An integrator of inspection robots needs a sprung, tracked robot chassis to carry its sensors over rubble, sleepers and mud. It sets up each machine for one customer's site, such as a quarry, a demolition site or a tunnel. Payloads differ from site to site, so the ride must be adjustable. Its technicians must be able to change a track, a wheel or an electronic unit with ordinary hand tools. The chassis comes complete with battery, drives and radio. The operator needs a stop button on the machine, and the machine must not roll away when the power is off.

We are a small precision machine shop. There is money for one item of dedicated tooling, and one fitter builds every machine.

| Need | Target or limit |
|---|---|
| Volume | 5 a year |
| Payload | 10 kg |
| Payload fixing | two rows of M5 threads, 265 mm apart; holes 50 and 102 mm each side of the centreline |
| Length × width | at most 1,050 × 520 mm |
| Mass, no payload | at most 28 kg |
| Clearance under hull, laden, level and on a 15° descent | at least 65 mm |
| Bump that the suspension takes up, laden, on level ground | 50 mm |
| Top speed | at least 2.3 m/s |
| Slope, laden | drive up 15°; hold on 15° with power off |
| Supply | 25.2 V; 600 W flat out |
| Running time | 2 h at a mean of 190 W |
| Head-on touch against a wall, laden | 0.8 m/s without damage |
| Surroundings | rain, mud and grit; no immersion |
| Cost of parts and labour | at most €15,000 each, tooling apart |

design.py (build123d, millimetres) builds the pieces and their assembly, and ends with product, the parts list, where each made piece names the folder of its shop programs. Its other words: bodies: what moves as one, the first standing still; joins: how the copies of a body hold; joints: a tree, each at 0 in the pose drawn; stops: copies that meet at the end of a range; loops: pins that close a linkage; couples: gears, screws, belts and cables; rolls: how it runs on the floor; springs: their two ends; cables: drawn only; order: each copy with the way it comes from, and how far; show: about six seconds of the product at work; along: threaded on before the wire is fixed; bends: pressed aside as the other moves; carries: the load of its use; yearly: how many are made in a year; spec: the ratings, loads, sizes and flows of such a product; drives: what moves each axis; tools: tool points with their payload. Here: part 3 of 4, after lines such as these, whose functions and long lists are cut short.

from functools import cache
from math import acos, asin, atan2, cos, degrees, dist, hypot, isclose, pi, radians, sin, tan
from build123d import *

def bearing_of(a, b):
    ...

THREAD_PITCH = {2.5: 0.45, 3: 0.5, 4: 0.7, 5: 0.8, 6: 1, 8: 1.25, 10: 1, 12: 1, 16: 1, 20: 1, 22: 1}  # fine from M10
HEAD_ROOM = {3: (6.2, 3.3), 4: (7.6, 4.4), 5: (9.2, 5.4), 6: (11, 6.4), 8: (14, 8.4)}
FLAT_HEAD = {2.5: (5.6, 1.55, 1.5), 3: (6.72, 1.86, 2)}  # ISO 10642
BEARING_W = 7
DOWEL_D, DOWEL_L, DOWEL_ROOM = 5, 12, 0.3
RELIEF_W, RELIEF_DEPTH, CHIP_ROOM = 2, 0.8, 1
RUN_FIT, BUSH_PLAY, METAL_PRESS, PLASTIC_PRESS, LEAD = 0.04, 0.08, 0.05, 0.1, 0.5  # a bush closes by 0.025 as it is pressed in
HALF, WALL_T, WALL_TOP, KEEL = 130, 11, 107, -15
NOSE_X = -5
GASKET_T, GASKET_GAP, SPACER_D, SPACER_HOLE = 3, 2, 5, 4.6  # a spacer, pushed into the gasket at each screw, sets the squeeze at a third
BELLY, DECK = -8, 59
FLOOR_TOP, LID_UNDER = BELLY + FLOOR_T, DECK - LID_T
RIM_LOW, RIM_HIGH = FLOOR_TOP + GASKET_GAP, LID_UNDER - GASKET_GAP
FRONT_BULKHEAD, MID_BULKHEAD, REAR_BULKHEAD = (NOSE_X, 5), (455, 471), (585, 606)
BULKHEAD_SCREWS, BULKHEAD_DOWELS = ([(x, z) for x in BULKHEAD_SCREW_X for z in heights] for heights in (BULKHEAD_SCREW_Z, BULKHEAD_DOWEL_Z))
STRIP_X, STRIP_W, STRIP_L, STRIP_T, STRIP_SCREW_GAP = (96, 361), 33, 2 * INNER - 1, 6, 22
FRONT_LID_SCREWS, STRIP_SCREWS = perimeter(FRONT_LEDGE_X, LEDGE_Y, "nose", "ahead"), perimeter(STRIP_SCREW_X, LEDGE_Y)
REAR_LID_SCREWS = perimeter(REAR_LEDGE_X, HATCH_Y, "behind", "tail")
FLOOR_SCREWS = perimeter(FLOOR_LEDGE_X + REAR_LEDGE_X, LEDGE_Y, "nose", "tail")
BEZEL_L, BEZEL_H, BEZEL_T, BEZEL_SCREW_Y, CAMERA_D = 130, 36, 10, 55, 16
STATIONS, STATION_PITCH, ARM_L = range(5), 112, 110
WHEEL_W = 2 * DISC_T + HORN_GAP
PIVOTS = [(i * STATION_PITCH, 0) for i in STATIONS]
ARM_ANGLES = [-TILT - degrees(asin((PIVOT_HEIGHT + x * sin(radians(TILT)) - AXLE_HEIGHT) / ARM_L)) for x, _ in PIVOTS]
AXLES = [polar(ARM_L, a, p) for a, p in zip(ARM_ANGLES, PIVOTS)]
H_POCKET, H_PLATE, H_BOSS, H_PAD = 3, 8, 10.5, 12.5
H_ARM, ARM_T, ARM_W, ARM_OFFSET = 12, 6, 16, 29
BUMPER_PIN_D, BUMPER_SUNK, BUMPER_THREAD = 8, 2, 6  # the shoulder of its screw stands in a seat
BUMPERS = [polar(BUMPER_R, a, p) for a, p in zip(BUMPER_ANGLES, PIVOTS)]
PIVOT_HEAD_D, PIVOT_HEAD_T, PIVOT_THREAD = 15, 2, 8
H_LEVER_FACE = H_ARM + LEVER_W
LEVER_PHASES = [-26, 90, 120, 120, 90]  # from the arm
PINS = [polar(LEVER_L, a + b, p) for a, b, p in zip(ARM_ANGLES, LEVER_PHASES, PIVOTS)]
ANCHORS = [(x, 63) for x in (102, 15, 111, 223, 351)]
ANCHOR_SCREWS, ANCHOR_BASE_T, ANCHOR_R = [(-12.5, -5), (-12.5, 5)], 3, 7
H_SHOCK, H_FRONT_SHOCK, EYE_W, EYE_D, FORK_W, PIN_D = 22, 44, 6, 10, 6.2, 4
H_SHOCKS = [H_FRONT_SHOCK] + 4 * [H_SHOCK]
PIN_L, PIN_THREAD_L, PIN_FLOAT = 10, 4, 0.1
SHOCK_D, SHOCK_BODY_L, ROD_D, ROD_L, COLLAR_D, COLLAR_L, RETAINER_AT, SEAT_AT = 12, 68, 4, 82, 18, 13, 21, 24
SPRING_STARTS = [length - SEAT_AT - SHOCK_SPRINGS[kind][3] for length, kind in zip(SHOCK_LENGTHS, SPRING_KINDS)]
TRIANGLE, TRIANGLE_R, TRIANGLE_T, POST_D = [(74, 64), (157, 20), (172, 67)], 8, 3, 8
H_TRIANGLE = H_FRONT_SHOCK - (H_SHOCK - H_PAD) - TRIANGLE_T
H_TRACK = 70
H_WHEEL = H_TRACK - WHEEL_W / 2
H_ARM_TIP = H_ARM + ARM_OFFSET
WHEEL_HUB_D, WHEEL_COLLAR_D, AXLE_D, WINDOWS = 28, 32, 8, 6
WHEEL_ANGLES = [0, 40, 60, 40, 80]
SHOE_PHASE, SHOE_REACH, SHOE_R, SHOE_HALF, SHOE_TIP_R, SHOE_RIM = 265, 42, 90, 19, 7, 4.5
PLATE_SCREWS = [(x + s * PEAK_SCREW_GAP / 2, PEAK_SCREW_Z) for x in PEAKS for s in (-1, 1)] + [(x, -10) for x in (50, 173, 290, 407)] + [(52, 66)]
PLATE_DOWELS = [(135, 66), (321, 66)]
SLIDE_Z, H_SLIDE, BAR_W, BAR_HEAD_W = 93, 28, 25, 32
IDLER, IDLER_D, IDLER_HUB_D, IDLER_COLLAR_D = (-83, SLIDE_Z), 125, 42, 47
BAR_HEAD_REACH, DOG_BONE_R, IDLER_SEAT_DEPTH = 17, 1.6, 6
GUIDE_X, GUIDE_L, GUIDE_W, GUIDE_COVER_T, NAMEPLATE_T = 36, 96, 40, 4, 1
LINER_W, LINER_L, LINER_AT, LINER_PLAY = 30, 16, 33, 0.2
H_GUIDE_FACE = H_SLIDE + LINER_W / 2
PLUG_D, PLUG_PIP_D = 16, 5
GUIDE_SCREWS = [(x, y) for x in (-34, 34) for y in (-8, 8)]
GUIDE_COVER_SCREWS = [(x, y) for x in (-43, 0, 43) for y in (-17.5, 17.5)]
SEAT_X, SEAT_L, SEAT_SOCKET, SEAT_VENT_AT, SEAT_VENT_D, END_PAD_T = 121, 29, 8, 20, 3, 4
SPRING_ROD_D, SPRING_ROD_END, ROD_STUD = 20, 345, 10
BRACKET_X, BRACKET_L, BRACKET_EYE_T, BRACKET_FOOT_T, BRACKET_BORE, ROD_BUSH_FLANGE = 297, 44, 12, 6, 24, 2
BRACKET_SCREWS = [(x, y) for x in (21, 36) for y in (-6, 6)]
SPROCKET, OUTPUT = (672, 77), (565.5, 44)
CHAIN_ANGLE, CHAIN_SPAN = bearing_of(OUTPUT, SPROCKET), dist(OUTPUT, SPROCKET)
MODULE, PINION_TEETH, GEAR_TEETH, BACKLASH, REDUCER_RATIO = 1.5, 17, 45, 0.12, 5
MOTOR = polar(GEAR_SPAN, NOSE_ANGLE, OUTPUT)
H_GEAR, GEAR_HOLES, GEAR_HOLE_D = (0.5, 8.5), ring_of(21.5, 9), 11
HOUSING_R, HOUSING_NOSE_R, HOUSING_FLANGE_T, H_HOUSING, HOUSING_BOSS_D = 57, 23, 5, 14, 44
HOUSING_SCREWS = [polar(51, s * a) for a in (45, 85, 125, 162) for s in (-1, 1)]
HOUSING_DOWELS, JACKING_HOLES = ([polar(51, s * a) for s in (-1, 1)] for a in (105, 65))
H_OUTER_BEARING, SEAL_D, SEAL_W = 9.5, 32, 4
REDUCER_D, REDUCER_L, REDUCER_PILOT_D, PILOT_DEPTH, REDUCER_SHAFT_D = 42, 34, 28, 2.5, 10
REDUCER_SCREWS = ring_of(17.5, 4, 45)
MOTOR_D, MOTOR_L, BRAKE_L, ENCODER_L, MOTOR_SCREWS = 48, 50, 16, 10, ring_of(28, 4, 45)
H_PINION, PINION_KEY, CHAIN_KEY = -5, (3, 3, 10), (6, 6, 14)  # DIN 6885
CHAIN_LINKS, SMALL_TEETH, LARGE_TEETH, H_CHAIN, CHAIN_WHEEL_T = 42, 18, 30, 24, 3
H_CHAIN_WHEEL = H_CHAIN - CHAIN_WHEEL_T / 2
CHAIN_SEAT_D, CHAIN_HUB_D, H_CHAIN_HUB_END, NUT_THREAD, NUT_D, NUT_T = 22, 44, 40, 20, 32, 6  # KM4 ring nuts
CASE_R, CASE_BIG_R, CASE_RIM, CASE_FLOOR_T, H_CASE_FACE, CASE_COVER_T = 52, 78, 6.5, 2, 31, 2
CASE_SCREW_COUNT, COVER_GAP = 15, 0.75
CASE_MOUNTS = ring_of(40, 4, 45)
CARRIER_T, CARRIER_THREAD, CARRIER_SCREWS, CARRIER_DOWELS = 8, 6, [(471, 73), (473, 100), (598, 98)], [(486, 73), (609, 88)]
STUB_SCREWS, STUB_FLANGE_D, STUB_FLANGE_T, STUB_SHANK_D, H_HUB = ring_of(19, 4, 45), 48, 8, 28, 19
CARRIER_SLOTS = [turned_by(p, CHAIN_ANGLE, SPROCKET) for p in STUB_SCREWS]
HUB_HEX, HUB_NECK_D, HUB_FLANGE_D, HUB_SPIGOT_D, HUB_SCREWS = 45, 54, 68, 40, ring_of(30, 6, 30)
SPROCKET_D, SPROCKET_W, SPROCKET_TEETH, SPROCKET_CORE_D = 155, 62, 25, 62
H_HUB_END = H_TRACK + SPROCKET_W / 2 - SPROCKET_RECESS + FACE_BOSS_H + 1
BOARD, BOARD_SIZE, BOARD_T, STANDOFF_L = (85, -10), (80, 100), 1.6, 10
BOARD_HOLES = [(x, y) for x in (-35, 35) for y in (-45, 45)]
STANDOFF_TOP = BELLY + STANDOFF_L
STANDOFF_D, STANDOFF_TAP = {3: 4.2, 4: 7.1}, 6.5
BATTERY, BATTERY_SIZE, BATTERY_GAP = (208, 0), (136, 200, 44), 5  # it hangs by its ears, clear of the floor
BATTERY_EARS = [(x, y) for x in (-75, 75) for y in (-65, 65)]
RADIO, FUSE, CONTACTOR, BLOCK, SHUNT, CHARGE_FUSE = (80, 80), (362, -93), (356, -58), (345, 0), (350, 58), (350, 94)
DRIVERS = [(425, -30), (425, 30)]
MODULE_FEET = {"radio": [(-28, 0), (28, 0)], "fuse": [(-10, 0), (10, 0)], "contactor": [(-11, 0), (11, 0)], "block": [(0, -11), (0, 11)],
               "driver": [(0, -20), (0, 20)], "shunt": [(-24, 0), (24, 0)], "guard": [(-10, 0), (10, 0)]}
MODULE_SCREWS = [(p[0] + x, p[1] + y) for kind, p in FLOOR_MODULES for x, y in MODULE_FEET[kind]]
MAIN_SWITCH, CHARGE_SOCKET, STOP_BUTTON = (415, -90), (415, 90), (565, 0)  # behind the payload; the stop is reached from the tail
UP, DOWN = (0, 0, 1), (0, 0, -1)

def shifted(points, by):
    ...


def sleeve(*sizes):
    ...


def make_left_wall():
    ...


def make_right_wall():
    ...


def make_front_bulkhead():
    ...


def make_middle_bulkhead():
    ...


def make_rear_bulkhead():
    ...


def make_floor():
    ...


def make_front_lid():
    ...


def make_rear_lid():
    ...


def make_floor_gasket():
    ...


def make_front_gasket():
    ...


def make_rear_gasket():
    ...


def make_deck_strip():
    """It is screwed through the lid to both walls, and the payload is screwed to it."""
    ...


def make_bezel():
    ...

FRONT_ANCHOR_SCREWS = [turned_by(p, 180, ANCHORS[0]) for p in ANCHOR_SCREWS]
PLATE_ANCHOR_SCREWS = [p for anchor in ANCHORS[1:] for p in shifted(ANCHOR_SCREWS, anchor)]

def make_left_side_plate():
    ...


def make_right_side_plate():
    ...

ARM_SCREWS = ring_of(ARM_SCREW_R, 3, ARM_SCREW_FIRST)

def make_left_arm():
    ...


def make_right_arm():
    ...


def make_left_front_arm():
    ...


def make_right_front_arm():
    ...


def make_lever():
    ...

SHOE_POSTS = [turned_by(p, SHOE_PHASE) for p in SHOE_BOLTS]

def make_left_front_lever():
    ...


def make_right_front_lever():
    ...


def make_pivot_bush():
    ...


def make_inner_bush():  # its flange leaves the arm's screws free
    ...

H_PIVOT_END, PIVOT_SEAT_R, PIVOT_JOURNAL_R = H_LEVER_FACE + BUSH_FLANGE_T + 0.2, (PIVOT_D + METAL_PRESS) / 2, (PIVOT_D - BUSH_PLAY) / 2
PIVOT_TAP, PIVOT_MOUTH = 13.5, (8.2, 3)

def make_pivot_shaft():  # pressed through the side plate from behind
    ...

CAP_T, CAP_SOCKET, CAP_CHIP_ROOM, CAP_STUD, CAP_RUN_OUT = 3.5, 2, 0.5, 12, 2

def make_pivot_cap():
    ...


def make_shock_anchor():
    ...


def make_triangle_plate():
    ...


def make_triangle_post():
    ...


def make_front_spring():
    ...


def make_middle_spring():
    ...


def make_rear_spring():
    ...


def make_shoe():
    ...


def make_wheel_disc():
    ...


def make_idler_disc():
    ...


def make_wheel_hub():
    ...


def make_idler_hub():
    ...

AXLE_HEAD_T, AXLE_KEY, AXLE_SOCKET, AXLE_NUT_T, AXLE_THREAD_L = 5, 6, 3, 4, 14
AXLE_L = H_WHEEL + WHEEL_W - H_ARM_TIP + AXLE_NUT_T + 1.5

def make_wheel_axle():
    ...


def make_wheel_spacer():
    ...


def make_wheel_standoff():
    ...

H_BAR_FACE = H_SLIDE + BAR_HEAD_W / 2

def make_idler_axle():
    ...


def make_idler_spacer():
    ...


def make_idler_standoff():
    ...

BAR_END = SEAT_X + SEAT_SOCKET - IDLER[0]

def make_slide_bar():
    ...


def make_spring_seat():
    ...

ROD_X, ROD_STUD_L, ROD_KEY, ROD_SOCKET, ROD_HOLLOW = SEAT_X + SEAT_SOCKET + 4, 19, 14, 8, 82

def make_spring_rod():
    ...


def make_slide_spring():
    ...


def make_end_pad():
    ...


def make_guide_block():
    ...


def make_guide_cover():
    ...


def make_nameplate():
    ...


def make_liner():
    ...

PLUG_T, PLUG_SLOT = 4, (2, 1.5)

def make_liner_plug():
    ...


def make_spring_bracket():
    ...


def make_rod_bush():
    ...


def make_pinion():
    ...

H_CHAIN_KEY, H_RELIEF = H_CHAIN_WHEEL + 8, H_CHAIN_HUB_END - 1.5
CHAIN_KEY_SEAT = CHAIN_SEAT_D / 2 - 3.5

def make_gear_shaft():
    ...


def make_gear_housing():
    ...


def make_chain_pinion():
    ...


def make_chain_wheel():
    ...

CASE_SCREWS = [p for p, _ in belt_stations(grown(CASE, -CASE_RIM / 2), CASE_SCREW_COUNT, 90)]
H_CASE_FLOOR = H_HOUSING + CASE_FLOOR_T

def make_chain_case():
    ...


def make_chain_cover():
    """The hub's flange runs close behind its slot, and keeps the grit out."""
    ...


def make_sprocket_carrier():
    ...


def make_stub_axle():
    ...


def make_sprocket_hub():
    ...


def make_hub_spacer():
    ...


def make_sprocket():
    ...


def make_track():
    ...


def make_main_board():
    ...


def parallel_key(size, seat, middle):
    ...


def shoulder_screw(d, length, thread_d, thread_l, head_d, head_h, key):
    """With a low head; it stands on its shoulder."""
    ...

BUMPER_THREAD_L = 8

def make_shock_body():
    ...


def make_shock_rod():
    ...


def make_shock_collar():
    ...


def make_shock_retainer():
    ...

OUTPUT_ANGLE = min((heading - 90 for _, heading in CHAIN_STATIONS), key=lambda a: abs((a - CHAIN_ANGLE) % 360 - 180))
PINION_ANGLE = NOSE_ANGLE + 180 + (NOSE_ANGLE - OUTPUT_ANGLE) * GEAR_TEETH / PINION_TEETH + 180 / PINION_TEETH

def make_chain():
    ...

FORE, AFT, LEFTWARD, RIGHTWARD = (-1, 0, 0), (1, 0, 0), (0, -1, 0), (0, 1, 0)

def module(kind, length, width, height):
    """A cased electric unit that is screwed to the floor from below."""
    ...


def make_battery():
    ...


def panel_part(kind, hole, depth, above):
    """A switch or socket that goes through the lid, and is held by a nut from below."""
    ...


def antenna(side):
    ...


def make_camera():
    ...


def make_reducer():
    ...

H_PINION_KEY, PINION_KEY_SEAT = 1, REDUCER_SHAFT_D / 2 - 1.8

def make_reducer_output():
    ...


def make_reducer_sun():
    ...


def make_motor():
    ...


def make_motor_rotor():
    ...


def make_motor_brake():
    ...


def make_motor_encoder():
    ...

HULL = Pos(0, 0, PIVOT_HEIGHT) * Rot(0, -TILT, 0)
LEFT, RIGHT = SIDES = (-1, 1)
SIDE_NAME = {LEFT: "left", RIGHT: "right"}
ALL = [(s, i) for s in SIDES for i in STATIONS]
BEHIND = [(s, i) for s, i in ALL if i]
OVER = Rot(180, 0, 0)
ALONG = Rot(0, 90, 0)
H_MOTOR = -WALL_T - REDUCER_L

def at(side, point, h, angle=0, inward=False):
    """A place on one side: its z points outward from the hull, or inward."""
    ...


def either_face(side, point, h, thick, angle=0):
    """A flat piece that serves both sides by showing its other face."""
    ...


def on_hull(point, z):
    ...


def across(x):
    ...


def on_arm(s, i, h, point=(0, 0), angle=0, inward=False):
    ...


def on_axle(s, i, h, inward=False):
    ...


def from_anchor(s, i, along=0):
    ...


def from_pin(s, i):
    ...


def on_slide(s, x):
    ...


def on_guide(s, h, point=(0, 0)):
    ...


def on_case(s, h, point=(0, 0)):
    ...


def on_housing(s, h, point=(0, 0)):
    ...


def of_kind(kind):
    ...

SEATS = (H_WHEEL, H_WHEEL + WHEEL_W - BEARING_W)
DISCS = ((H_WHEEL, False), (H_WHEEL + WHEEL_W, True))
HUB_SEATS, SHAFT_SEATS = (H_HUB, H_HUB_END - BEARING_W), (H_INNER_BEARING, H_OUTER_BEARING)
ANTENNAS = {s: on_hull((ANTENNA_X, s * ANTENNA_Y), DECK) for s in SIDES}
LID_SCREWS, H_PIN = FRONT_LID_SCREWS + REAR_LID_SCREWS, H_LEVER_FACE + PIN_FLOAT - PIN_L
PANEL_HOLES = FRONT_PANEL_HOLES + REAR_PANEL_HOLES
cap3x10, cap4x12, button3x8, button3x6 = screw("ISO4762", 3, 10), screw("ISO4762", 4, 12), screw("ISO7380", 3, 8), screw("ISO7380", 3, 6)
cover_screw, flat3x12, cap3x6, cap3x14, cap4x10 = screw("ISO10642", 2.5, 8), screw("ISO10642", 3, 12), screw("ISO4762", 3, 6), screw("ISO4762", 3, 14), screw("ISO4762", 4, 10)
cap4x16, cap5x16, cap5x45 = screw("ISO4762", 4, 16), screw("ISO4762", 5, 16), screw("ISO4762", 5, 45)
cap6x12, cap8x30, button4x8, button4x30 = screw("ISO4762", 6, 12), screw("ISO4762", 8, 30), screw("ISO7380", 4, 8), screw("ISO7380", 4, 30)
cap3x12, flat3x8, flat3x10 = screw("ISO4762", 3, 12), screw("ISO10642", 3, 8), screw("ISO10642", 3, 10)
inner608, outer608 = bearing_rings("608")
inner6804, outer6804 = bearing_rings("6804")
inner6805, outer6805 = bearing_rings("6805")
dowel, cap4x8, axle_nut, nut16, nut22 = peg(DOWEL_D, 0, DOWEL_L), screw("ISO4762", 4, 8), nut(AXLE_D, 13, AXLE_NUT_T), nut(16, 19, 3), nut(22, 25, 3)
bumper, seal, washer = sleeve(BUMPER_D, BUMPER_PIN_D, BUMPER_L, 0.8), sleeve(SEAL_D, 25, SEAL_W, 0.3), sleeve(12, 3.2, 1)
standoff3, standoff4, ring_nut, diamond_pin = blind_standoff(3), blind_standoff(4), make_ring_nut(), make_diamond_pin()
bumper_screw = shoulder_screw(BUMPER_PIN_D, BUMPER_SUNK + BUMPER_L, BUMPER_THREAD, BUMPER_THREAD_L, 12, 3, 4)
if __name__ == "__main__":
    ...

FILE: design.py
    pin, gasket_spacer, inner_bush, pivot_cap = shoulder_screw(PIN_D, PIN_L, 3, PIN_THREAD_L, 7, 2, 2), sleeve(SPACER_D, 3.2, GASKET_GAP), make_inner_bush(), make_pivot_cap()
    pinion_key, chain_key = parallel_key(PINION_KEY, PINION_KEY_SEAT, H_PINION_KEY), parallel_key(CHAIN_KEY, CHAIN_KEY_SEAT, H_CHAIN_KEY)
    shock_body, shock_rod, collar, retainer = make_shock_body(), make_shock_rod(), make_shock_collar(), make_shock_retainer()
    reducer, reducer_output, sun, motor, rotor = make_reducer(), make_reducer_output(), make_reducer_sun(), make_motor(), make_motor_rotor()
    brake, encoder, driver, chain = make_motor_brake(), make_motor_encoder(), module("driver", 46, 56, 20), make_chain()
    strip, lever, bush, pivot, anchor = make_deck_strip(), make_lever(), make_pivot_bush(), make_pivot_shaft(), make_shock_anchor()
    triangle, post, shoe, track = make_triangle_plate(), make_triangle_post(), make_shoe(), make_track()
    front_spring, middle_spring, rear_spring, slide_spring = make_front_spring(), make_middle_spring(), make_rear_spring(), make_slide_spring()
    wheel_disc, wheel_hub, wheel_axle, wheel_spacer, wheel_standoff = make_wheel_disc(), make_wheel_hub(), make_wheel_axle(), make_wheel_spacer(), make_wheel_standoff()
    idler_disc, idler_hub, idler_axle, idler_spacer, idler_standoff = make_idler_disc(), make_idler_hub(), make_idler_axle(), make_idler_spacer(), make_idler_standoff()
    bar, seat, spring_rod, end_pad, bracket, rod_bush = make_slide_bar(), make_spring_seat(), make_spring_rod(), make_end_pad(), make_spring_bracket(), make_rod_bush()
    guide, guide_cover, liner, plug = make_guide_block(), make_guide_cover(), make_liner(), make_liner_plug()
    pinion, gear_shaft, housing, chain_pinion, chain_wheel = make_pinion(), make_gear_shaft(), make_gear_housing(), make_chain_pinion(), make_chain_wheel()
    case, case_cover, carrier, stub = make_chain_case(), make_chain_cover(), make_sprocket_carrier(), make_stub_axle()
    hub, hub_spacer, sprocket = make_sprocket_hub(), make_hub_spacer(), make_sprocket()
    left_arm, right_arm = make_left_arm(), make_right_arm()

    assembly = Compound(children=[
        at(LEFT, (0, 0), 0) * make_left_wall(),  # Left wall-1
        at(RIGHT, (0, 0), 0) * make_right_wall(),  # Right wall-1
        across(FRONT_BULKHEAD[0]) * make_front_bulkhead(),  # Front bulkhead-1
        across(MID_BULKHEAD[0]) * make_middle_bulkhead(),  # Middle bulkhead-1
        across(REAR_BULKHEAD[0]) * make_rear_bulkhead(),  # Rear bulkhead-1
        *[at(s, p, -HEAD_ROOM[4][1]) * cap4x16 for s in SIDES for p in BULKHEAD_SCREWS],  # Bulkhead screw
        *[at(s, p, -WALL_T - DOWEL_L / 2) * dowel for s in SIDES for p in BULKHEAD_DOWELS[::2]],  # Bulkhead dowel
        *[at(s, p, DOWEL_L / 2 - WALL_T, 90, True) * diamond_pin for s in SIDES for p in BULKHEAD_DOWELS[1::2]],  # Bulkhead diamond pin
        on_hull((0, 0), BELLY) * make_floor(),  # Floor-1
        on_hull((0, 0), FLOOR_TOP) * make_floor_gasket(),  # Floor gasket-1
        *[on_hull(p, FLOOR_TOP) * gasket_spacer for p in FLOOR_SCREWS],  # Floor spacer
        *[on_hull(p, BELLY) * OVER * flat3x10 for p in FLOOR_SCREWS],  # Floor screw
        on_hull((0, 0), LID_UNDER) * make_front_lid(),  # Front lid-1
        on_hull((0, 0), LID_UNDER) * make_rear_lid(),  # Rear lid-1
        on_hull((0, 0), LID_UNDER - GASKET_T) * make_front_gasket(),  # Front gasket-1
        on_hull((0, 0), LID_UNDER - GASKET_T) * make_rear_gasket(),  # Rear gasket-1
        *[on_hull(p, RIM_HIGH) * gasket_spacer for p in LID_SCREWS + STRIP_SCREWS],  # Lid spacer
        *[on_hull(p, DECK) * button3x8 for p in LID_SCREWS],  # Lid screw
        *[on_hull((x, 0), DECK) * Rot(0, 0, 90) * strip for x in STRIP_X],  # Deck strip
        *[on_hull(p, DECK + STRIP_T - HEAD_ROOM[3][1]) * cap3x12 for p in STRIP_SCREWS],  # Strip screw
        across(NOSE_X) * OVER * make_bezel(),  # Bezel-1
        *[across(NOSE_X - BEZEL_T + HEAD_ROOM[4][1]) * OVER * Pos(s * BEZEL_SCREW_Y, 0) * cap4x10 for s in SIDES],  # Bezel screw
        across(NOSE_X) * make_camera(),  # Camera-1

        on_hull(BOARD, STANDOFF_TOP) * make_main_board(),  # Main board-1
        *[on_hull(p, BELLY) * standoff3 for p in shifted(BOARD_HOLES, BOARD)],  # Board standoff
        *[on_hull(p, STANDOFF_TOP + BOARD_T) * cap3x6 for p in shifted(BOARD_HOLES, BOARD)],  # Board screw
        on_hull(BATTERY, FLOOR_TOP) * make_battery(),  # Battery-1
        *[on_hull(p, BELLY) * standoff4 for p in shifted(BATTERY_EARS, BATTERY)],  # Battery standoff
        *[on_hull(p, STANDOFF_TOP + 3) * cap4x8 for p in shifted(BATTERY_EARS, BATTERY)],  # Battery screw
        on_hull(RADIO, FLOOR_TOP) * module("radio", 70, 50, 18),  # Radio-1
        on_hull(FUSE, FLOOR_TOP) * module("fuse", 34, 18, 32),  # Fuse holder-1
        on_hull(CONTACTOR, FLOOR_TOP) * module("contactor", 36, 30, 34),  # Contactor-1
        on_hull(BLOCK, FLOOR_TOP) * module("block", 26, 34, 22),  # Terminal block-1
        on_hull(SHUNT, FLOOR_TOP) * module("shunt", 60, 30, 24),  # Shunt regulator-1
        on_hull(CHARGE_FUSE, FLOOR_TOP) * module("guard", 34, 18, 22),  # Charge fuse-1
        *[on_hull(p, FLOOR_TOP) * driver for p in DRIVERS],  # Motor driver
        *[on_hull(p, BELLY) * OVER * flat3x8 for p in MODULE_SCREWS],  # Module screw
        on_hull(MAIN_SWITCH, DECK) * panel_part("switch", 22, 28, [(14, 0), (14, 4, LEAD), (9, 4), (9, 14, 2)]),  # Main switch-1
        on_hull(STOP_BUTTON, DECK) * panel_part("stop", 22, 28, [(14, 0), (14, 4, LEAD), (8, 4), (8, 11), (15, 11), (15, 19, 3)]),  # Stop button-1
        on_hull(CHARGE_SOCKET, DECK) * panel_part("socket", 16, 14, [(10.5, 0), (10.5, 3, LEAD), (9, 3), (9, 11, 1)]),  # Charge socket-1
        ANTENNAS[LEFT] * antenna("left"),  # Long antenna-1
        ANTENNAS[RIGHT] * antenna("right"),  # Short antenna-1
        *[on_hull(p, LID_UNDER) * OVER * nut22 for p, d in PANEL_HOLES if d == 22],  # Switch nut
        *[on_hull(p, LID_UNDER) * OVER * nut16 for p, d in PANEL_HOLES if d == 16],  # Socket nut

        *[at(s, MOTOR, -WALL_T) * reducer for s in SIDES],  # Reducer
        *[at(s, MOTOR, -WALL_T, PINION_ANGLE) * reducer_output for s in SIDES],  # Reducer output
        *[at(s, MOTOR, -WALL_T) * sun for s in SIDES],  # Reducer sun
        *[at(s, p, -HEAD_ROOM[3][1]) * cap3x14 for s in SIDES for p in shifted(REDUCER_SCREWS, MOTOR)],  # Reducer screw
        *[at(s, MOTOR, H_MOTOR) * motor for s in SIDES],  # Motor
        *[at(s, MOTOR, H_MOTOR) * rotor for s in SIDES],  # Motor rotor
        *[at(s, MOTOR, H_MOTOR) * brake for s in SIDES],  # Motor brake
        *[at(s, MOTOR, H_MOTOR) * encoder for s in SIDES],  # Motor encoder
        *[at(s, p, H_MOTOR - 4, 0, True) * cap3x10 for s in SIDES for p in shifted(MOTOR_SCREWS, MOTOR)],  # Motor screw
        *[at(s, MOTOR, 0, PINION_ANGLE) * pinion for s in SIDES],  # Pinion
        *[at(s, MOTOR, 0, PINION_ANGLE) * pinion_key for s in SIDES],  # Pinion key
        *[at(s, MOTOR, H_GEAR[1]) * washer for s in SIDES],  # Pinion washer
        *[at(s, MOTOR, H_GEAR[1] + 1) * button3x8 for s in SIDES],  # Pinion screw
        *[at(s, OUTPUT, 0, OUTPUT_ANGLE) * gear_shaft for s in SIDES],  # Gear shaft
        *[at(s, OUTPUT, h) * inner6805 for s in SIDES for h in SHAFT_SEATS],  # Shaft bearing inner
        *[at(s, OUTPUT, h) * outer6805 for s in SIDES for h in SHAFT_SEATS],  # Shaft bearing outer
        *[on_housing(s, 0) * housing for s in SIDES],  # Gear housing
        *[on_housing(s, HOUSING_FLANGE_T - DOWEL_L, HOUSING_DOWELS[0]) * dowel for s in SIDES],  # Housing dowel
        *[on_housing(s, HOUSING_FLANGE_T - DOWEL_L, HOUSING_DOWELS[1]) * Rot(0, 0, bearing_of(*HOUSING_DOWELS)) * diamond_pin for s in SIDES],  # Housing diamond pin
        *[on_housing(s, HOUSING_FLANGE_T, p) * cap3x10 for s in SIDES for p in HOUSING_SCREWS],  # Housing screw

        *[at(s, OUTPUT, H_OUTER_BEARING + BEARING_W + 0.5) * seal for s in SIDES],  # Shaft seal
        *[at(s, OUTPUT, 0, OUTPUT_ANGLE) * chain_pinion for s in SIDES],  # Chain pinion
        *[at(s, OUTPUT, 0, OUTPUT_ANGLE) * chain_key for s in SIDES],  # Chain key
        *[at(s, OUTPUT, H_CHAIN_HUB_END + NUT_T, 0, True) * ring_nut for s in SIDES],  # Shaft nut
        *[on_case(s, 0) * case for s in SIDES],  # Chain case
        *[on_case(s, H_CASE_FLOOR, p) * button3x6 for s in SIDES for p in CASE_MOUNTS],  # Case screw
        *[either_face(s, OUTPUT, H_CASE_FACE, CASE_COVER_T, CHAIN_ANGLE) * case_cover for s in SIDES],  # Chain cover
        *[on_case(s, H_CASE_FACE + CASE_COVER_T, p) * button3x8 for s in SIDES for p in CASE_SCREWS],  # Cover screw
        *[either_face(s, (0, 0), H_CHAIN, 0) * chain for s in SIDES],  # Chain
        *[either_face(s, (0, 0), -WALL_T - CARRIER_T, CARRIER_T) * carrier for s in SIDES],  # Sprocket carrier
        *[at(s, p, -WALL_T - DOWEL_L / 2) * dowel for s in SIDES for p in CARRIER_DOWELS],  # Carrier dowel
        *[at(s, p, -HEAD_ROOM[CARRIER_THREAD][1]) * cap6x12 for s in SIDES for p in CARRIER_SCREWS],  # Carrier screw
        *[at(s, SPROCKET, 0, CHAIN_ANGLE) * stub for s in SIDES],  # Stub axle
        *[at(s, p, -WALL_T - CARRIER_T, 0, True) * cap5x16 for s in SIDES for p in CARRIER_SLOTS],  # Stub screw
        *[at(s, SPROCKET, 0) * hub for s in SIDES],  # Sprocket hub
        *[at(s, SPROCKET, h) * inner6804 for s in SIDES for h in HUB_SEATS],  # Hub bearing inner
        *[at(s, SPROCKET, h) * outer6804 for s in SIDES for h in HUB_SEATS],  # Hub bearing outer
        *[at(s, SPROCKET, H_HUB + BEARING_W) * hub_spacer for s in SIDES],  # Hub spacer
        *[at(s, SPROCKET, H_HUB_END) * ring_nut for s in SIDES],  # Hub nut
        *[at(s, SPROCKET, H_CHAIN_WHEEL) * chain_wheel for s in SIDES],  # Chain wheel
        *[at(s, p, H_CHAIN_WHEEL, 0, True) * button4x8 for s in SIDES for p in shifted(HUB_SCREWS, SPROCKET)],  # Chain wheel screw
        *[at(s, SPROCKET, H_TRACK) * sprocket for s in SIDES],  # Sprocket
        *[at(s, SPROCKET, H_TRACK, a) * ALONG * Pos(0, 0, SPROCKET_CORE_D / 2) * cap4x16 for s in SIDES for a in (0, 180)],  # Sprocket screw

        at(LEFT, (0, 0), 0) * make_left_side_plate(),  # Left side plate-1
        at(RIGHT, (0, 0), 0) * make_right_side_plate(),  # Right side plate-1
        *[at(s, p, -DOWEL_L / 2) * dowel for s in SIDES for p in PLATE_DOWELS],  # Plate dowel
        *[at(s, p, H_PLATE - HEAD_ROOM[4][1]) * cap4x12 for s in SIDES for p in PLATE_SCREWS],  # Plate screw
        *[at(s, BUMPERS[i], H_BOSS) * bumper for s, i in ALL],  # Bumper
        *[at(s, BUMPERS[i], H_BOSS - BUMPER_SUNK) * bumper_screw for s, i in ALL],  # Bumper screw
        on_arm(LEFT, 0, H_ARM) * make_left_front_arm(),  # Left front arm-1
        on_arm(RIGHT, 0, H_ARM) * make_right_front_arm(),  # Right front arm-1
        *[on_arm(LEFT, i, H_ARM) * left_arm for i in STATIONS[1:]],  # Left arm
        *[on_arm(RIGHT, i, H_ARM) * right_arm for i in STATIONS[1:]],  # Right arm
        on_arm(LEFT, 0, H_ARM) * make_left_front_lever(),  # Left front lever-1
        on_arm(RIGHT, 0, H_ARM) * make_right_front_lever(),  # Right front lever-1
        *[on_arm(s, i, H_ARM, angle=LEVER_PHASES[i]) * lever for s, i in BEHIND],  # Lever
        *[on_arm(s, i, H_ARM, p, inward=True) * flat3x12 for s, i in ALL for p in ARM_SCREWS],  # Arm screw
        *[on_arm(s, i, H_ARM, inward=True) * inner_bush for s, i in ALL],  # Inner bush
        *[on_arm(s, i, H_LEVER_FACE) * bush for s, i in ALL],  # Pivot bush
        *[at(s, PIVOTS[i], 0) * pivot for s, i in ALL],  # Pivot shaft
        *[at(s, PIVOTS[i], H_PIVOT_END) * pivot_cap for s, i in ALL],  # Pivot cap
        *[on_axle(s, i, H_WHEEL) * wheel_hub for s, i in ALL],  # Wheel hub
        *[at(s, AXLES[i], h, WHEEL_ANGLES[i], inward) * wheel_disc for s, i in ALL for h, inward in DISCS],  # Wheel disc
        *[on_axle(s, i, h) * inner608 for s, i in ALL for h in SEATS],  # Wheel bearing inner
        *[on_axle(s, i, h) * outer608 for s, i in ALL for h in SEATS],  # Wheel bearing outer
        *[on_axle(s, i, H_WHEEL + BEARING_W) * wheel_spacer for s, i in ALL],  # Wheel spacer
        *[on_axle(s, i, H_ARM_TIP + ARM_T) * wheel_standoff for s, i in ALL],  # Wheel standoff
        *[on_axle(s, i, H_WHEEL + WHEEL_W) * wheel_axle for s, i in ALL],  # Wheel axle
        *[on_axle(s, i, H_ARM_TIP, True) * axle_nut for s, i in ALL],  # Axle nut
        *[at(s, ANCHORS[i], H_SHOCKS[i] - H_SHOCK + H_PAD, 0 if i else 180) * anchor for s, i in ALL],  # Shock anchor
        *[at(s, p, H_PAD + ANCHOR_BASE_T) * cap3x10 for s in SIDES for p in PLATE_ANCHOR_SCREWS],  # Anchor screw
        *[at(s, p, H_TRIANGLE + TRIANGLE_T + ANCHOR_BASE_T) * cap3x6 for s in SIDES for p in FRONT_ANCHOR_SCREWS],  # Front anchor screw
        *[from_anchor(s, i) * shock_body for s, i in ALL],  # Shock body
        *[from_pin(s, i) * shock_rod for s, i in ALL],  # Shock rod
        *[from_anchor(s, i, SPRING_STARTS[i]) * collar for s, i in ALL],  # Shock collar
        *[from_pin(s, i) * retainer for s, i in ALL],  # Shock retainer
        *[from_anchor(s, i, SPRING_STARTS[i]) * front_spring for s, i in of_kind("Front")],  # Front spring
        *[from_anchor(s, i, SPRING_STARTS[i]) * middle_spring for s, i in of_kind("Middle")],  # Middle spring
        *[from_anchor(s, i, SPRING_STARTS[i]) * rear_spring for s, i in of_kind("Rear")],  # Rear spring
        *[at(s, ANCHORS[i], H_SHOCKS[i] - H_SHOCK + H_PIN) * pin for s, i in ALL],  # Anchor pin
        *[at(s, PINS[i], H_PIN) * pin for s, i in BEHIND],  # Lever pin
        *[at(s, PINS[0], H_FRONT_SHOCK + FORK_W / 2 - PIN_L) * pin for s in SIDES],  # Front lever pin
        *[at(s, p, H_PAD) * post for s in SIDES for p in TRIANGLE],  # Triangle post
        *[either_face(s, (0, 0), H_TRIANGLE, TRIANGLE_T) * triangle for s in SIDES],  # Triangle plate
        *[at(s, p, H_TRIANGLE + TRIANGLE_T) * button4x30 for s in SIDES for p in TRIANGLE],  # Triangle screw
        *[either_face(s, PIVOTS[0], H_WHEEL, WHEEL_W, ARM_ANGLES[0] + SHOE_PHASE) * shoe for s in SIDES],  # Shoe
        *[on_arm(s, 0, H_WHEEL + WHEEL_W, p) * cap5x45 for s in SIDES for p in SHOE_POSTS],  # Shoe screw

        *[on_guide(s, 0) * guide for s in SIDES],  # Guide block
        *[on_guide(s, H_SLIDE - LINER_W / 2 - HEAD_ROOM[4][1], p) * cap4x16 for s in SIDES for p in GUIDE_SCREWS],  # Guide screw
        *[on_guide(s, H_GUIDE_FACE) * guide_cover for s in SIDES],  # Guide cover
        *[on_guide(s, H_GUIDE_FACE + GUIDE_COVER_T, p) * cover_screw for s in SIDES for p in GUIDE_COVER_SCREWS],  # Guide cover screw
        on_guide(LEFT, H_GUIDE_FACE + GUIDE_COVER_T) * make_nameplate(),  # Nameplate-1
        *[on_guide(s, H_SLIDE, (x, 0)) * Rot(0, -90, 0) * liner for s in SIDES for x in (-LINER_AT, LINER_AT)],  # Liner
        *[on_guide(s, H_SLIDE, (x, 0)) * turn * Pos(0, 0, (LINER_W - 0.1) / 2) * plug for s in SIDES for turn in (Rot(), Rot(-90, 0, 0)) for x in (-LINER_AT, LINER_AT)],  # Liner plug
        *[at(s, IDLER, H_SLIDE) * bar for s in SIDES],  # Slide bar
        *[on_slide(s, x) * end_pad for s in SIDES for x in (IDLER[0] + BAR_HEAD_REACH, SEAT_X - END_PAD_T)],  # End pad
        *[on_slide(s, SEAT_X) * seat for s in SIDES],  # Spring seat
        *[on_slide(s, ROD_X) * spring_rod for s in SIDES],  # Spring rod
        *[on_slide(s, SEAT_X + SEAT_L) * slide_spring for s in SIDES],  # Slide spring
        *[at(s, (BRACKET_X, SLIDE_Z), 0) * bracket for s in SIDES],  # Spring bracket
        *[on_slide(s, BRACKET_X) * rod_bush for s in SIDES],  # Rod bush
        *[at(s, p, BRACKET_FOOT_T) * cap4x16 for s in SIDES for p in shifted(BRACKET_SCREWS, (BRACKET_X, SLIDE_Z))],  # Bracket screw
        *[at(s, IDLER, H_WHEEL) * idler_hub for s in SIDES],  # Idler hub
        *[at(s, IDLER, h, -5, inward) * idler_disc for s in SIDES for h, inward in DISCS],  # Idler disc
        *[at(s, IDLER, h) * inner6805 for s in SIDES for h in SEATS],  # Idler bearing inner
        *[at(s, IDLER, h) * outer6805 for s in SIDES for h in SEATS],  # Idler bearing outer
        *[at(s, IDLER, H_WHEEL + BEARING_W) * idler_spacer for s in SIDES],  # Idler spacer
        *[at(s, IDLER, H_BAR_FACE) * idler_standoff for s in SIDES],  # Idler standoff
        *[at(s, IDLER, H_WHEEL + WHEEL_W) * idler_axle for s in SIDES],  # Idler axle
        *[at(s, IDLER, H_SLIDE - BAR_HEAD_W / 2 + HEAD_ROOM[8][1], 0, True) * cap8x30 for s in SIDES],  # Idler screw
        *[either_face(s, (0, 0), H_TRACK, 0) * track for s in SIDES],  # Track
    ])


# The product

def spot(place, point=(0, 0, 0)):
    return list((place * Pos(*point)).position)


def way_of(place, direction):
    return list((place * Pos(*direction)).position - place.position)


def one(piece, k=0):
    return f"{piece}-{k + 1}"


def lot(piece, k=0, each=1):
    """The k-th lot of copies of a piece, so many in each lot."""
    return [one(piece, k * each + n) for n in range(each)]


def made(material, finish, *names):
    return {name: {"folder": name.lower().replace(" ", "_"), "material": material, "finish": finish} for name in names}


def standard(designation, finish, *names):
    return {name: {"bought": designation, "finish": finish} for name in names}


def unit(designation, finish, material, grams, *threads):
    return {"bought": designation, "finish": finish, "material": material, "grams": grams, "threads": list(threads)}


def thread(male, d, z0, z1, point=(0, 0)):
    return {"male": male, "d": d, "pitch": THREAD_PITCH[d], "from": [*point, z0], "to": [*point, z1]}


def feet(kind):
    return [thread(False, 3, 0, 6, p) for p in MODULE_FEET[kind]]


AL6061, AL7075, ACETAL = "aluminium 6061-T6", "aluminium 7075-T6", "acetal (POM)"
BLACK, BLACK_PLASTIC, HULL_GREY, PLATE_GREY, BRIGHT, DARK_STEEL = "#1b1b1e anodised aluminium", "#26272b plastic", "#8f8a80 anodised aluminium", "#aeb4bb anodised aluminium", "stainless steel", "blackened steel"
MOTOR_UNIT = "brushless motor 48 mm, 24 V 250 W 7000 rpm, with 0.8 N m spring-applied brake and encoder"
REDUCER_UNIT = "planetary reducer 42 mm 5:1"
SHOCK_UNIT = "oil-filled model truck shock absorber, 94 to 143 mm"
PANEL_THREAD = {d: thread(True, d, 0, -9) for d in (16, 22)}

PIECES = {
    **made(AL7075, HULL_GREY, "Left wall", "Right wall", "Floor"),
    **made(AL6061, HULL_GREY, "Front bulkhead", "Middle bulkhead", "Rear bulkhead", "Front lid", "Rear lid"),
    **made("foam", "black rubber", "Floor gasket", "Front gasket", "Rear gasket"),  # closed-cell EPDM sponge
    **made(AL7075, PLATE_GREY, "Left side plate", "Right side plate"),
    **made(AL7075, "aluminium", "Sprocket carrier", "Sprocket hub", "Stub axle", "Chain pinion"),
    **made(AL6061, "aluminium", "Deck strip", "Wheel spacer", "Wheel standoff", "Idler spacer", "Idler standoff", "Hub spacer", "Liner plug"),
    **made(AL6061, "#77787a anodised aluminium", "Wheel hub", "Idler hub"),
    **made(AL7075, BLACK, "Lever", "Left front lever", "Right front lever", "Shock anchor", "Triangle plate", "Idler axle", "Chain wheel"),
    **made(AL6061, BLACK, "Triangle post", "Slide bar", "Spring seat", "Spring rod", "Spring bracket"),
    **made(AL6061, "#45474b anodised aluminium", "Gear housing"),
    **made(AL6061, "#8a2229 anodised aluminium", "Guide block", "Guide cover"),
    **made("stainless steel 420", BRIGHT, "Left arm", "Right arm", "Left front arm", "Right front arm"),
    **made("stainless steel 303", BRIGHT, "Pivot shaft", "Pivot cap", "Wheel axle"),
    **made("alloy steel 42CrMo4", DARK_STEEL, "Pinion", "Gear shaft"),
    **made("phosphor bronze", "bronze", "Pivot bush", "Inner bush"),
    **made("spring steel", "zinc steel", "Front spring", "Middle spring", "Rear spring", "Slide spring"),
    **made(ACETAL, BLACK_PLASTIC, "Wheel disc", "Idler disc", "Sprocket", "Bezel", "Rod bush", "Chain case", "Chain cover"),
    **made(ACETAL, "white plastic", "Liner"),
    **made("PA6", "#e9e8df plastic", "Shoe"),
    **made("ABS", "white plastic", "Nameplate"),
    **made("rubber NBR", "black rubber", "End pad"),
    **made("TPU", "#e8dca8 plastic", "Track"),  # 55 Shore D, moulded endless; it stretches 0.5% at rated pull, and lets a stone pass
    **made("FR4", "green", "Main board"),
    **standard("ISO7380 M3x8", BRIGHT, "Lid screw", "Cover screw", "Pinion screw"),
    **standard("ISO7380 M3x6", BRIGHT, "Case screw"),
    **standard("ISO7380 M4x8", BRIGHT, "Chain wheel screw"),
    **standard("ISO7380 M4x30", DARK_STEEL, "Triangle screw"),
    **standard("ISO4762 M3x6", DARK_STEEL, "Board screw", "Front anchor screw"),
    **standard("ISO4762 M3x10", DARK_STEEL, "Motor screw", "Housing screw", "Anchor screw"),
    **standard("ISO4762 M3x12", BRIGHT, "Strip screw"),
    **standard("ISO4762 M3x14", DARK_STEEL, "Reducer screw"),
    **standard("ISO4762 M4x8", DARK_STEEL, "Battery screw"),
    **standard("ISO4762 M4x10", DARK_STEEL, "Bezel screw"),
    **standard("ISO4762 M4x12", DARK_STEEL, "Plate screw"),
    **standard("ISO4762 M4x16", DARK_STEEL, "Bulkhead screw", "Guide screw", "Sprocket screw", "Bracket screw"),
    **standard("ISO4762 M5x16", DARK_STEEL, "Stub screw"),
    **standard("ISO4762 M5x45", DARK_STEEL, "Shoe screw"),
    **standard("ISO4762 M6x12", DARK_STEEL, "Carrier screw"),
    **standard("ISO4762 M8x30", DARK_STEEL, "Idler screw"),
    **standard("ISO10642 M2.5x8", DARK_STEEL, "Guide cover screw"),
    **standard("ISO10642 M3x10", BRIGHT, "Floor screw"),
    **standard("ISO10642 M3x12", BRIGHT, "Arm screw"),
    **standard("ISO4035 M8", BRIGHT, "Axle nut"),
    **standard("ISO2338 5x12", "steel", "Bulkhead dowel", "Housing dowel", "Carrier dowel", "Plate dowel"),
    **standard("BEARING 608", "steel", "Wheel bearing inner", "Wheel bearing outer"),
    **standard("BEARING 6804", "steel", "Hub bearing inner", "Hub bearing outer"),
    **standard("BEARING 6805", "steel", "Shaft bearing inner", "Shaft bearing outer", "Idler bearing inner", "Idler bearing outer"),
    **{name: unit("hardened straight diamond locating pin 5 x 12", "steel", "steel", 1.6) for name in ("Bulkhead diamond pin", "Housing diamond pin")},
    **{name: unit("ring nut KM4 M20x1", BRIGHT, "steel", 19, thread(False, NUT_THREAD, 0, NUT_T)) for name in ("Shaft nut", "Hub nut")},
    **{name: unit("low-head shoulder screw 4 x 10, M3", BRIGHT, "stainless steel", 2, thread(True, 3, 0, -PIN_THREAD_L)) for name in ("Anchor pin", "Lever pin", "Front lever pin")},
    **{name: unit("spacer 3.2 x 5 x 2", "aluminium", "aluminium", 0.06) for name in ("Floor spacer", "Lid spacer")},
    **{name: unit(f"hardened blind self-clinching standoff M{d}x{STANDOFF_L}", BRIGHT, "stainless steel", grams, thread(False, d, STANDOFF_L, STANDOFF_L - STANDOFF_TAP))
       for name, d, grams in (("Board standoff", 3, 0.7), ("Battery standoff", 4, 2.4))},
    "Module screw": unit("sealing countersunk screw M3x8 with an O-ring under its head", BRIGHT, "stainless steel", 0.5, thread(True, 3, -FLAT_HEAD[3][1], -8)),
    "Bumper screw": unit("low-head shoulder screw 8 x 12, M6", DARK_STEEL, "steel", 8.5, thread(True, BUMPER_THREAD, 0, -BUMPER_THREAD_L)),
    "Pinion key": unit("parallel key DIN 6885 A 3x3x10", "steel", "steel", 0.65),
    "Chain key": unit("parallel key DIN 6885 A 6x6x14", "steel", "steel", 3.6),
    "Pinion washer": unit("mudguard washer 3.2 x 12 x 1", "steel", "steel", 0.8),
    "Shaft seal": unit("lip seal 25 x 32 x 4 NBR", "black rubber", "rubber NBR", 3),
    "Bumper": unit("polyurethane bush 8 x 16 x 10, 90 Shore A", "#4a3526 plastic", "polyurethane", 1.8),
    "Chain": unit("roller chain 1/2 x 1/8, 42 links with a connecting link", "#a5231f paint", "steel", 145),
    "Shock body": unit(SHOCK_UNIT, "#2c2a30 paint", "aluminium", 22, thread(True, SHOCK_D, 9, SHOCK_BODY_L)),
    "Shock rod": unit(SHOCK_UNIT, DARK_STEEL, "steel", 10),
    "Shock collar": unit("shock preload collar M12x1 with friction O-ring", "#7a1f86 paint", "aluminium", 3.5, thread(False, SHOCK_D, -COLLAR_L, 0)),
    "Shock retainer": unit("slotted shock spring retainer", BLACK_PLASTIC, "PA6", 1),
    "Reducer": unit(REDUCER_UNIT, "steel", "steel", 210, *[thread(False, 3, 0, -8, p) for p in REDUCER_SCREWS], *[thread(False, 3, -REDUCER_L, 8 - REDUCER_L, p) for p in MOTOR_SCREWS]),
    "Reducer output": unit(REDUCER_UNIT, "steel", "steel", 60, thread(False, 3, H_GEAR[1] + WALL_T - 0.5, H_GEAR[1] + WALL_T - 9.5)),
    "Reducer sun": unit(REDUCER_UNIT, "steel", "steel", 7),
    "Motor": unit(MOTOR_UNIT, BLACK, "steel", 320),
    "Motor rotor": unit(MOTOR_UNIT, "steel", "steel", 110),
    "Motor brake": unit(MOTOR_UNIT, "zinc steel", "steel", 120),
    "Motor encoder": unit(MOTOR_UNIT, BLACK_PLASTIC, "PC", 12),
    "Motor driver": unit("brushless servo driver for 24 V (12 to 36), 15 A, 30 A peak", "#2f4f8f paint", "aluminium", 85, *feet("driver")),
    "Battery": unit("lithium-ion battery 25.2 V 15 Ah with protection board and thermistor", "#b9bcc0 plastic", "ABS", 2200),
    "Radio": unit("2.4 GHz data and video radio 5 V 4 W", "aluminium", "aluminium", 90, *feet("radio")),
    "Fuse holder": unit("two-way fuse holder with 40 A and 3 A blade fuses, 32 V", BLACK_PLASTIC, "PA6", 30, *feet("fuse")),
    "Contactor": unit("contactor 60 A with 24 V 2 W coil", BLACK_PLASTIC, "PA6", 80, *feet("contactor")),
    "Terminal block": unit("two-pole fused distribution block 80 A with three 20 A blade fuses, 32 V", "grey plastic", "PA6", 50, *feet("block")),
    "Shunt regulator": unit("shunt regulator for 24 V, clamping at 30.5 V, with a 1.5 ohm braking resistor", "aluminium", "aluminium", 100, *feet("shunt")),
    "Charge fuse": unit("fuse holder with a 7.5 A blade fuse and an ideal blocking diode, 32 V", BLACK_PLASTIC, "PA6", 20, *feet("guard")),
    "Main switch": unit("sealed rotary main switch 32 V 5 A", BLACK_PLASTIC, "PA6", 25, PANEL_THREAD[22]),
    "Stop button": unit("sealed latching stop button 32 V 3 A, normally closed", "red plastic", "PA6", 25, PANEL_THREAD[22]),
    "Charge socket": unit("capped two-pole charge socket 30 V 5 A", BLACK_PLASTIC, "PA6", 12, PANEL_THREAD[16]),
    "Long antenna": unit("2.4 GHz whip antenna on a bulkhead base", "#7f8a63 plastic", "PVC", 60, PANEL_THREAD[16]),
    "Short antenna": unit("2.4 GHz bendable antenna on a bulkhead base", "#3c4238 plastic", "PVC", 45, PANEL_THREAD[16]),
    "Camera": unit("sealed bullet camera 5 V 1 W, M16x1", BLACK, "aluminium", 25, thread(True, CAMERA_D, 0, 10)),
    "Switch nut": unit("panel nut M22x1", BRIGHT, "brass", 4, thread(False, 22, 0, 3)),
    "Socket nut": unit("panel nut M16x1", BRIGHT, "brass", 3, thread(False, 16, 0, 3)),
}
PIECES["Pivot shaft"]["threads"] = [thread(False, PIVOT_THREAD, H_PIVOT_END - PIVOT_MOUTH[1], H_PIVOT_END - PIVOT_TAP)]
PIECES["Pivot cap"]["threads"] = [thread(True, PIVOT_THREAD, -CAP_RUN_OUT, -CAP_STUD)]
PIECES["Spring rod"]["threads"] = [thread(True, ROD_STUD, -RELIEF_W, -ROD_STUD_L)]
PIECES["Wheel axle"]["threads"] = [thread(True, AXLE_D, AXLE_THREAD_L - AXLE_L, -AXLE_L)]
PIECES["Liner plug"]["threads"] = [thread(True, PLUG_D, 0, PLUG_T)]
PIECES["Slide bar"]["threads"] = [{**thread(False, ROD_STUD, 0, 0), "from": [BAR_END, 0, 0], "to": [BAR_END - 18, 0, 0]}]
PIECES["Guide cover"]["threads"] = [thread(False, PLUG_D, 0, GUIDE_COVER_T, (x, 0)) for x in (-LINER_AT, LINER_AT)]
PIECES["Guide block"]["threads"] = [{**thread(False, PLUG_D, 0, 0), "from": [x, GUIDE_W / 2, H_SLIDE], "to": [x, LINER_W / 2, H_SLIDE]} for x in (-LINER_AT, LINER_AT)]
for name in ("Left arm", "Right arm", "Left front arm", "Right front arm"):
    PIECES[name]["threads"] = [thread(False, AXLE_D, ARM_OFFSET, ARM_OFFSET + ARM_T, (ARM_L, 0))]

# Every thread in metal is set in medium thread locker. The ends of the bulkheads, the reducers' faces and the gear housings' flanges are bedded
# in liquid gasket. The screws hold these joints, so none is listed as glued
# Each gear housing is packed with 10 g of lithium EP grease, NLGI 2, which also goes on the pivot bushes and the seals' lips; the chains are oiled.
# The ball bearings are sealed on both sides (2RS) and greased for life
BODIES, JOINS, JOINTS, STOPS, LOOPS, COUPLES, SPRINGS, BENDS, DRIVES, ORDER = {"hull": []}, [], [], [], [], [], [], [], [], []
AXIS, UPWARD, DOWNWARD, FORWARD, REARWARD = [0, -1, 0], *(way_of(HULL, d) for d in (UP, DOWN, FORE, AFT))


def hinge(name, on, place, **more):
    JOINTS.append({"name": name, "type": "hinge", "on": on, "moves": name, "at": spot(place), "axis": AXIS, **more})


def pressed(copies, into):
    JOINS.extend([copy, into, "press"] for copy in copies)


def on_track(wheel, s, discs):
    """Both discs of a wheel run on the track, one on each side of its horns."""
    n = SIDES.index(s)
    COUPLES.extend({"follows": wheel, "drive": f"{SIDE_NAME[s]} sprocket", "between": [copy, one("Sprocket", n)], "belt": one("Track", n)} for copy in discs)


def put(copies, way=None, travel=60):
    step = {"put": [copies] if isinstance(copies, str) else copies}
    return {**step, "from": way, "travel": travel} if way else step


def group(name, *steps):
    ORDER.append({"group": name, "steps": list(steps)})
    return "@" + name


def wheel_group(name, kind, k, out, inward):
    """A hub with its two discs, two bearings and spacer."""
    rings = lambda n: [one(f"{kind} bearing inner", 2 * k + n), one(f"{kind} bearing outer", 2 * k + n)]
    BODIES[name] = [one(f"{kind} hub", k), *lot(f"{kind} disc", k, 2), *lot(f"{kind} bearing outer", k, 2)]
    pressed(BODIES[name][1:], BODIES[name][0])
    JOINS.extend([disc, BODIES[name][0], "snap"] for disc in lot(f"{kind} disc", k, 2))
    return group(name, put(one(f"{kind} hub", k)), put(one(f"{kind} disc", 2 * k), inward), put(one(f"{kind} disc", 2 * k + 1), out),
                 put(rings(0), inward), put(one(f"{kind} spacer", k), out), put(rings(1), out))


def wall_group(n, s):
    """A wall with its gearmotor."""
    side, out, inward = SIDE_NAME[s], [0, s, 0], [0, -s, 0]
    gearmotor = group(f"{side} gearmotor", put([one(p, n) for p in ("Reducer", "Reducer output", "Reducer sun")]),
                      put(one("Pinion key", n), way_of(at(s, MOTOR, 0, PINION_ANGLE), AFT), 30),
                      put([one(p, n) for p in ("Motor", "Motor rotor", "Motor brake", "Motor encoder")], inward), put(lot("Motor screw", n, 4), inward, 90))
    JOINS.append([one("Reducer sun", n), one("Motor rotor", n), "press"])
    pins = lot("Bulkhead dowel", n, 3) + lot("Bulkhead diamond pin", n, 3)
    pressed(pins, f"{side.title()} wall-1")
    return group(f"{side} wall", put(f"{side.title()} wall-1"), put(pins, inward), put(gearmotor, inward), put(lot("Reducer screw", n, 4), out))


def build_hull():
    walls = [wall_group(n, s) for n, s in enumerate(SIDES)]
    floor = group("floor", put("Floor-1"), put(lot("Board standoff", 0, 4) + lot("Battery standoff", 0, 4), DOWNWARD), put("Floor gasket-1", UPWARD),
                  put(lot("Floor spacer", 0, len(FLOOR_SCREWS)), UPWARD))
    lid = group("front lid", put("Front lid-1"), put(["Main switch-1", "Charge socket-1", "Long antenna-1", "Short antenna-1"], UPWARD),
                put(["Switch nut-1", *lot("Socket nut", 0, 3)], DOWNWARD))
    pressed(lot("Board standoff", 0, 4) + lot("Battery standoff", 0, 4), "Floor-1")  # clinched
    pressed(lot("Floor spacer", 0, len(FLOOR_SCREWS)), "Floor gasket-1")
    for k, point in enumerate(LID_SCREWS + STRIP_SCREWS):
        pressed([one("Lid spacer", k)], "Rear gasket-1" if point in REAR_LID_SCREWS else "Front gasket-1")
    front = group("front bulkhead", put("Front bulkhead-1"), put("Camera-1", REARWARD), put("Bezel-1", FORWARD), put(lot("Bezel screw", 0, 2), FORWARD))
    ORDER.extend([
        put(walls[0]), put(front, [0, 1, 0]), put(["Middle bulkhead-1", "Rear bulkhead-1"], [0, 1, 0], 130), put(lot("Bulkhead screw", 0, 6), [0, -1, 0]),
        put(walls[1], [0, 1, 0], 130), put(lot("Bulkhead screw", 1, 6), [0, 1, 0]),
        put(floor, DOWNWARD), put(lot("Floor screw", 0, len(FLOOR_SCREWS)), DOWNWARD),
        put(["Radio-1", "Fuse holder-1", "Contactor-1", "Terminal block-1", "Shunt regulator-1", "Charge fuse-1", "Motor driver-1", "Motor driver-2"], UPWARD, 130),
        put(lot("Module screw", 0, len(MODULE_SCREWS)), DOWNWARD),
        put("Main board-1", UPWARD, 130), put(lot("Board screw", 0, 4), UPWARD, 130), put("Battery-1", UPWARD, 130), put(lot("Battery screw", 0, 4), UPWARD, 130),
        put(["Front gasket-1", "Rear gasket-1"], UPWARD), put(lot("Lid spacer", 0, len(LID_SCREWS + STRIP_SCREWS)), UPWARD),
        put(lid, UPWARD, 100), put(lot("Lid screw", 0, len(FRONT_LID_SCREWS)), UPWARD), put(lot("Deck strip", 0, 2), UPWARD), put(lot("Strip screw", 0, len(STRIP_SCREWS)), UPWARD)])


def close_hatch():
    """The rear lid goes on last, and comes off the finished robot by itself."""
    lid = group("rear lid", put("Rear lid-1"), put("Stop button-1", UPWARD), put("Switch nut-2", DOWNWARD))
    ORDER.extend([put(lid, UPWARD, 110), put(lot("Lid screw", 0, len(LID_SCREWS))[len(FRONT_LID_SCREWS):], UPWARD, 80)])


def build_drive(n, s):
    side, out, inward = SIDE_NAME[s], [0, s, 0], [0, -s, 0]
    wall, my = f"{side.title()} wall-1", lambda piece: one(piece, n)
    sprocket, output, pinion, rotor = (f"{side} {part}" for part in ("sprocket", "output", "pinion", "rotor"))
    BODIES[sprocket] = [my("Sprocket hub"), my("Sprocket"), my("Chain wheel"), *lot("Chain wheel screw", n, 6), *lot("Sprocket screw", n, 2), *lot("Hub bearing outer", n, 2)]
    BODIES[output] = [my("Gear shaft"), my("Chain pinion"), my("Chain key"), my("Shaft nut"), *lot("Shaft bearing inner", n, 2)]
    BODIES[pinion] = [my(p) for p in ("Reducer output", "Pinion", "Pinion key", "Pinion washer", "Pinion screw")]
    BODIES[rotor] = [my("Motor rotor"), my("Reducer sun")]
    for name, point, h in ((sprocket, SPROCKET, H_TRACK), (output, OUTPUT, 0), (pinion, MOTOR, 0), (rotor, MOTOR, H_MOTOR)):
        hinge(name, "hull", at(s, point, h))
    COUPLES.extend([{"follows": output, "drive": sprocket, "between": [my("Chain pinion"), my("Chain wheel")], "belt": my("Chain")},
                    {"follows": pinion, "drive": output, "ratio": -GEAR_TEETH / PINION_TEETH, "between": [my("Pinion"), my("Gear shaft")]},
                    {"follows": rotor, "drive": pinion, "ratio": REDUCER_RATIO, "between": [my("Reducer sun"), my("Reducer output")], "unit": True}])
    DRIVES.append({"joint": sprocket, "by": [my("Motor"), my("Motor rotor")], "rated": 6.8, "peak": 18, "speed": 1900, "brake": True})
    pressed(lot("Shaft bearing inner", n, 2), my("Gear shaft"))
    housing_pins = [my("Housing dowel"), my("Housing diamond pin")]
    pressed(housing_pins + lot("Carrier dowel", n, 2), wall)
    pressed([my("Shaft seal")], my("Gear housing"))
    pressed(lot("Hub bearing outer", n, 2), my("Sprocket hub"))
    rings = lambda kind, k: [one(f"{kind} bearing inner", 2 * n + k), one(f"{kind} bearing outer", 2 * n + k)]
    shaft = group(f"{side} gear shaft", put(my("Gear shaft")), put(rings("Shaft", 0), inward), put(rings("Shaft", 1), out))
    carrier = group(f"{side} carrier", put(my("Sprocket carrier")), put(my("Stub axle"), out), put(lot("Stub screw", n, 4), inward))
    hub = group(f"{side} hub", put(my("Sprocket hub")), put(my("Chain wheel"), inward), put(lot("Chain wheel screw", n, 6), inward),
                put(rings("Hub", 0), inward), put(my("Hub spacer"), out, 90), put(rings("Hub", 1), out))
    # The closed chain is hung on both its wheels on the bench, and the three slide into the case together.
    final_drive = group(f"{side} final drive", put(hub), put(my("Chain pinion"), out), {"put": [my("Chain")], "in_place": "wound"})
    ORDER.extend([
        put(lot("Carrier dowel", n, 2), inward), {"put": [carrier], "path": [[0, -s * 8, 0], [150 * v for v in REARWARD]]}, put(lot("Carrier screw", n, 3), out),
        put(my("Pinion"), out), put(my("Pinion washer"), out), put(my("Pinion screw"), out),
        put(shaft, out), put(housing_pins, out), put(my("Gear housing"), out), put(lot("Housing screw", n, 8), out), put(my("Shaft seal"), out),
        put(my("Chain case"), out, 110), put(lot("Case screw", n, 4), out),
        {"put": [my("Chain key")], "path": [way_of(at(s, OUTPUT, 0, OUTPUT_ANGLE), (5, 0, 0)), [0, s * 40, 0]]},
        put(final_drive, out, 110), put(my("Shaft nut"), out), put(my("Hub nut"), out),
        put(my("Chain cover"), out, 100), put(lot("Cover screw", n, CASE_SCREW_COUNT), out), put(my("Sprocket"), out, 90),
        put(one("Sprocket screw", 2 * n), REARWARD), put(one("Sprocket screw", 2 * n + 1), FORWARD),
        {"put": [my("Track")], "in_place": "wound"}])  # endless; looped over the wheels with the idler pushed back
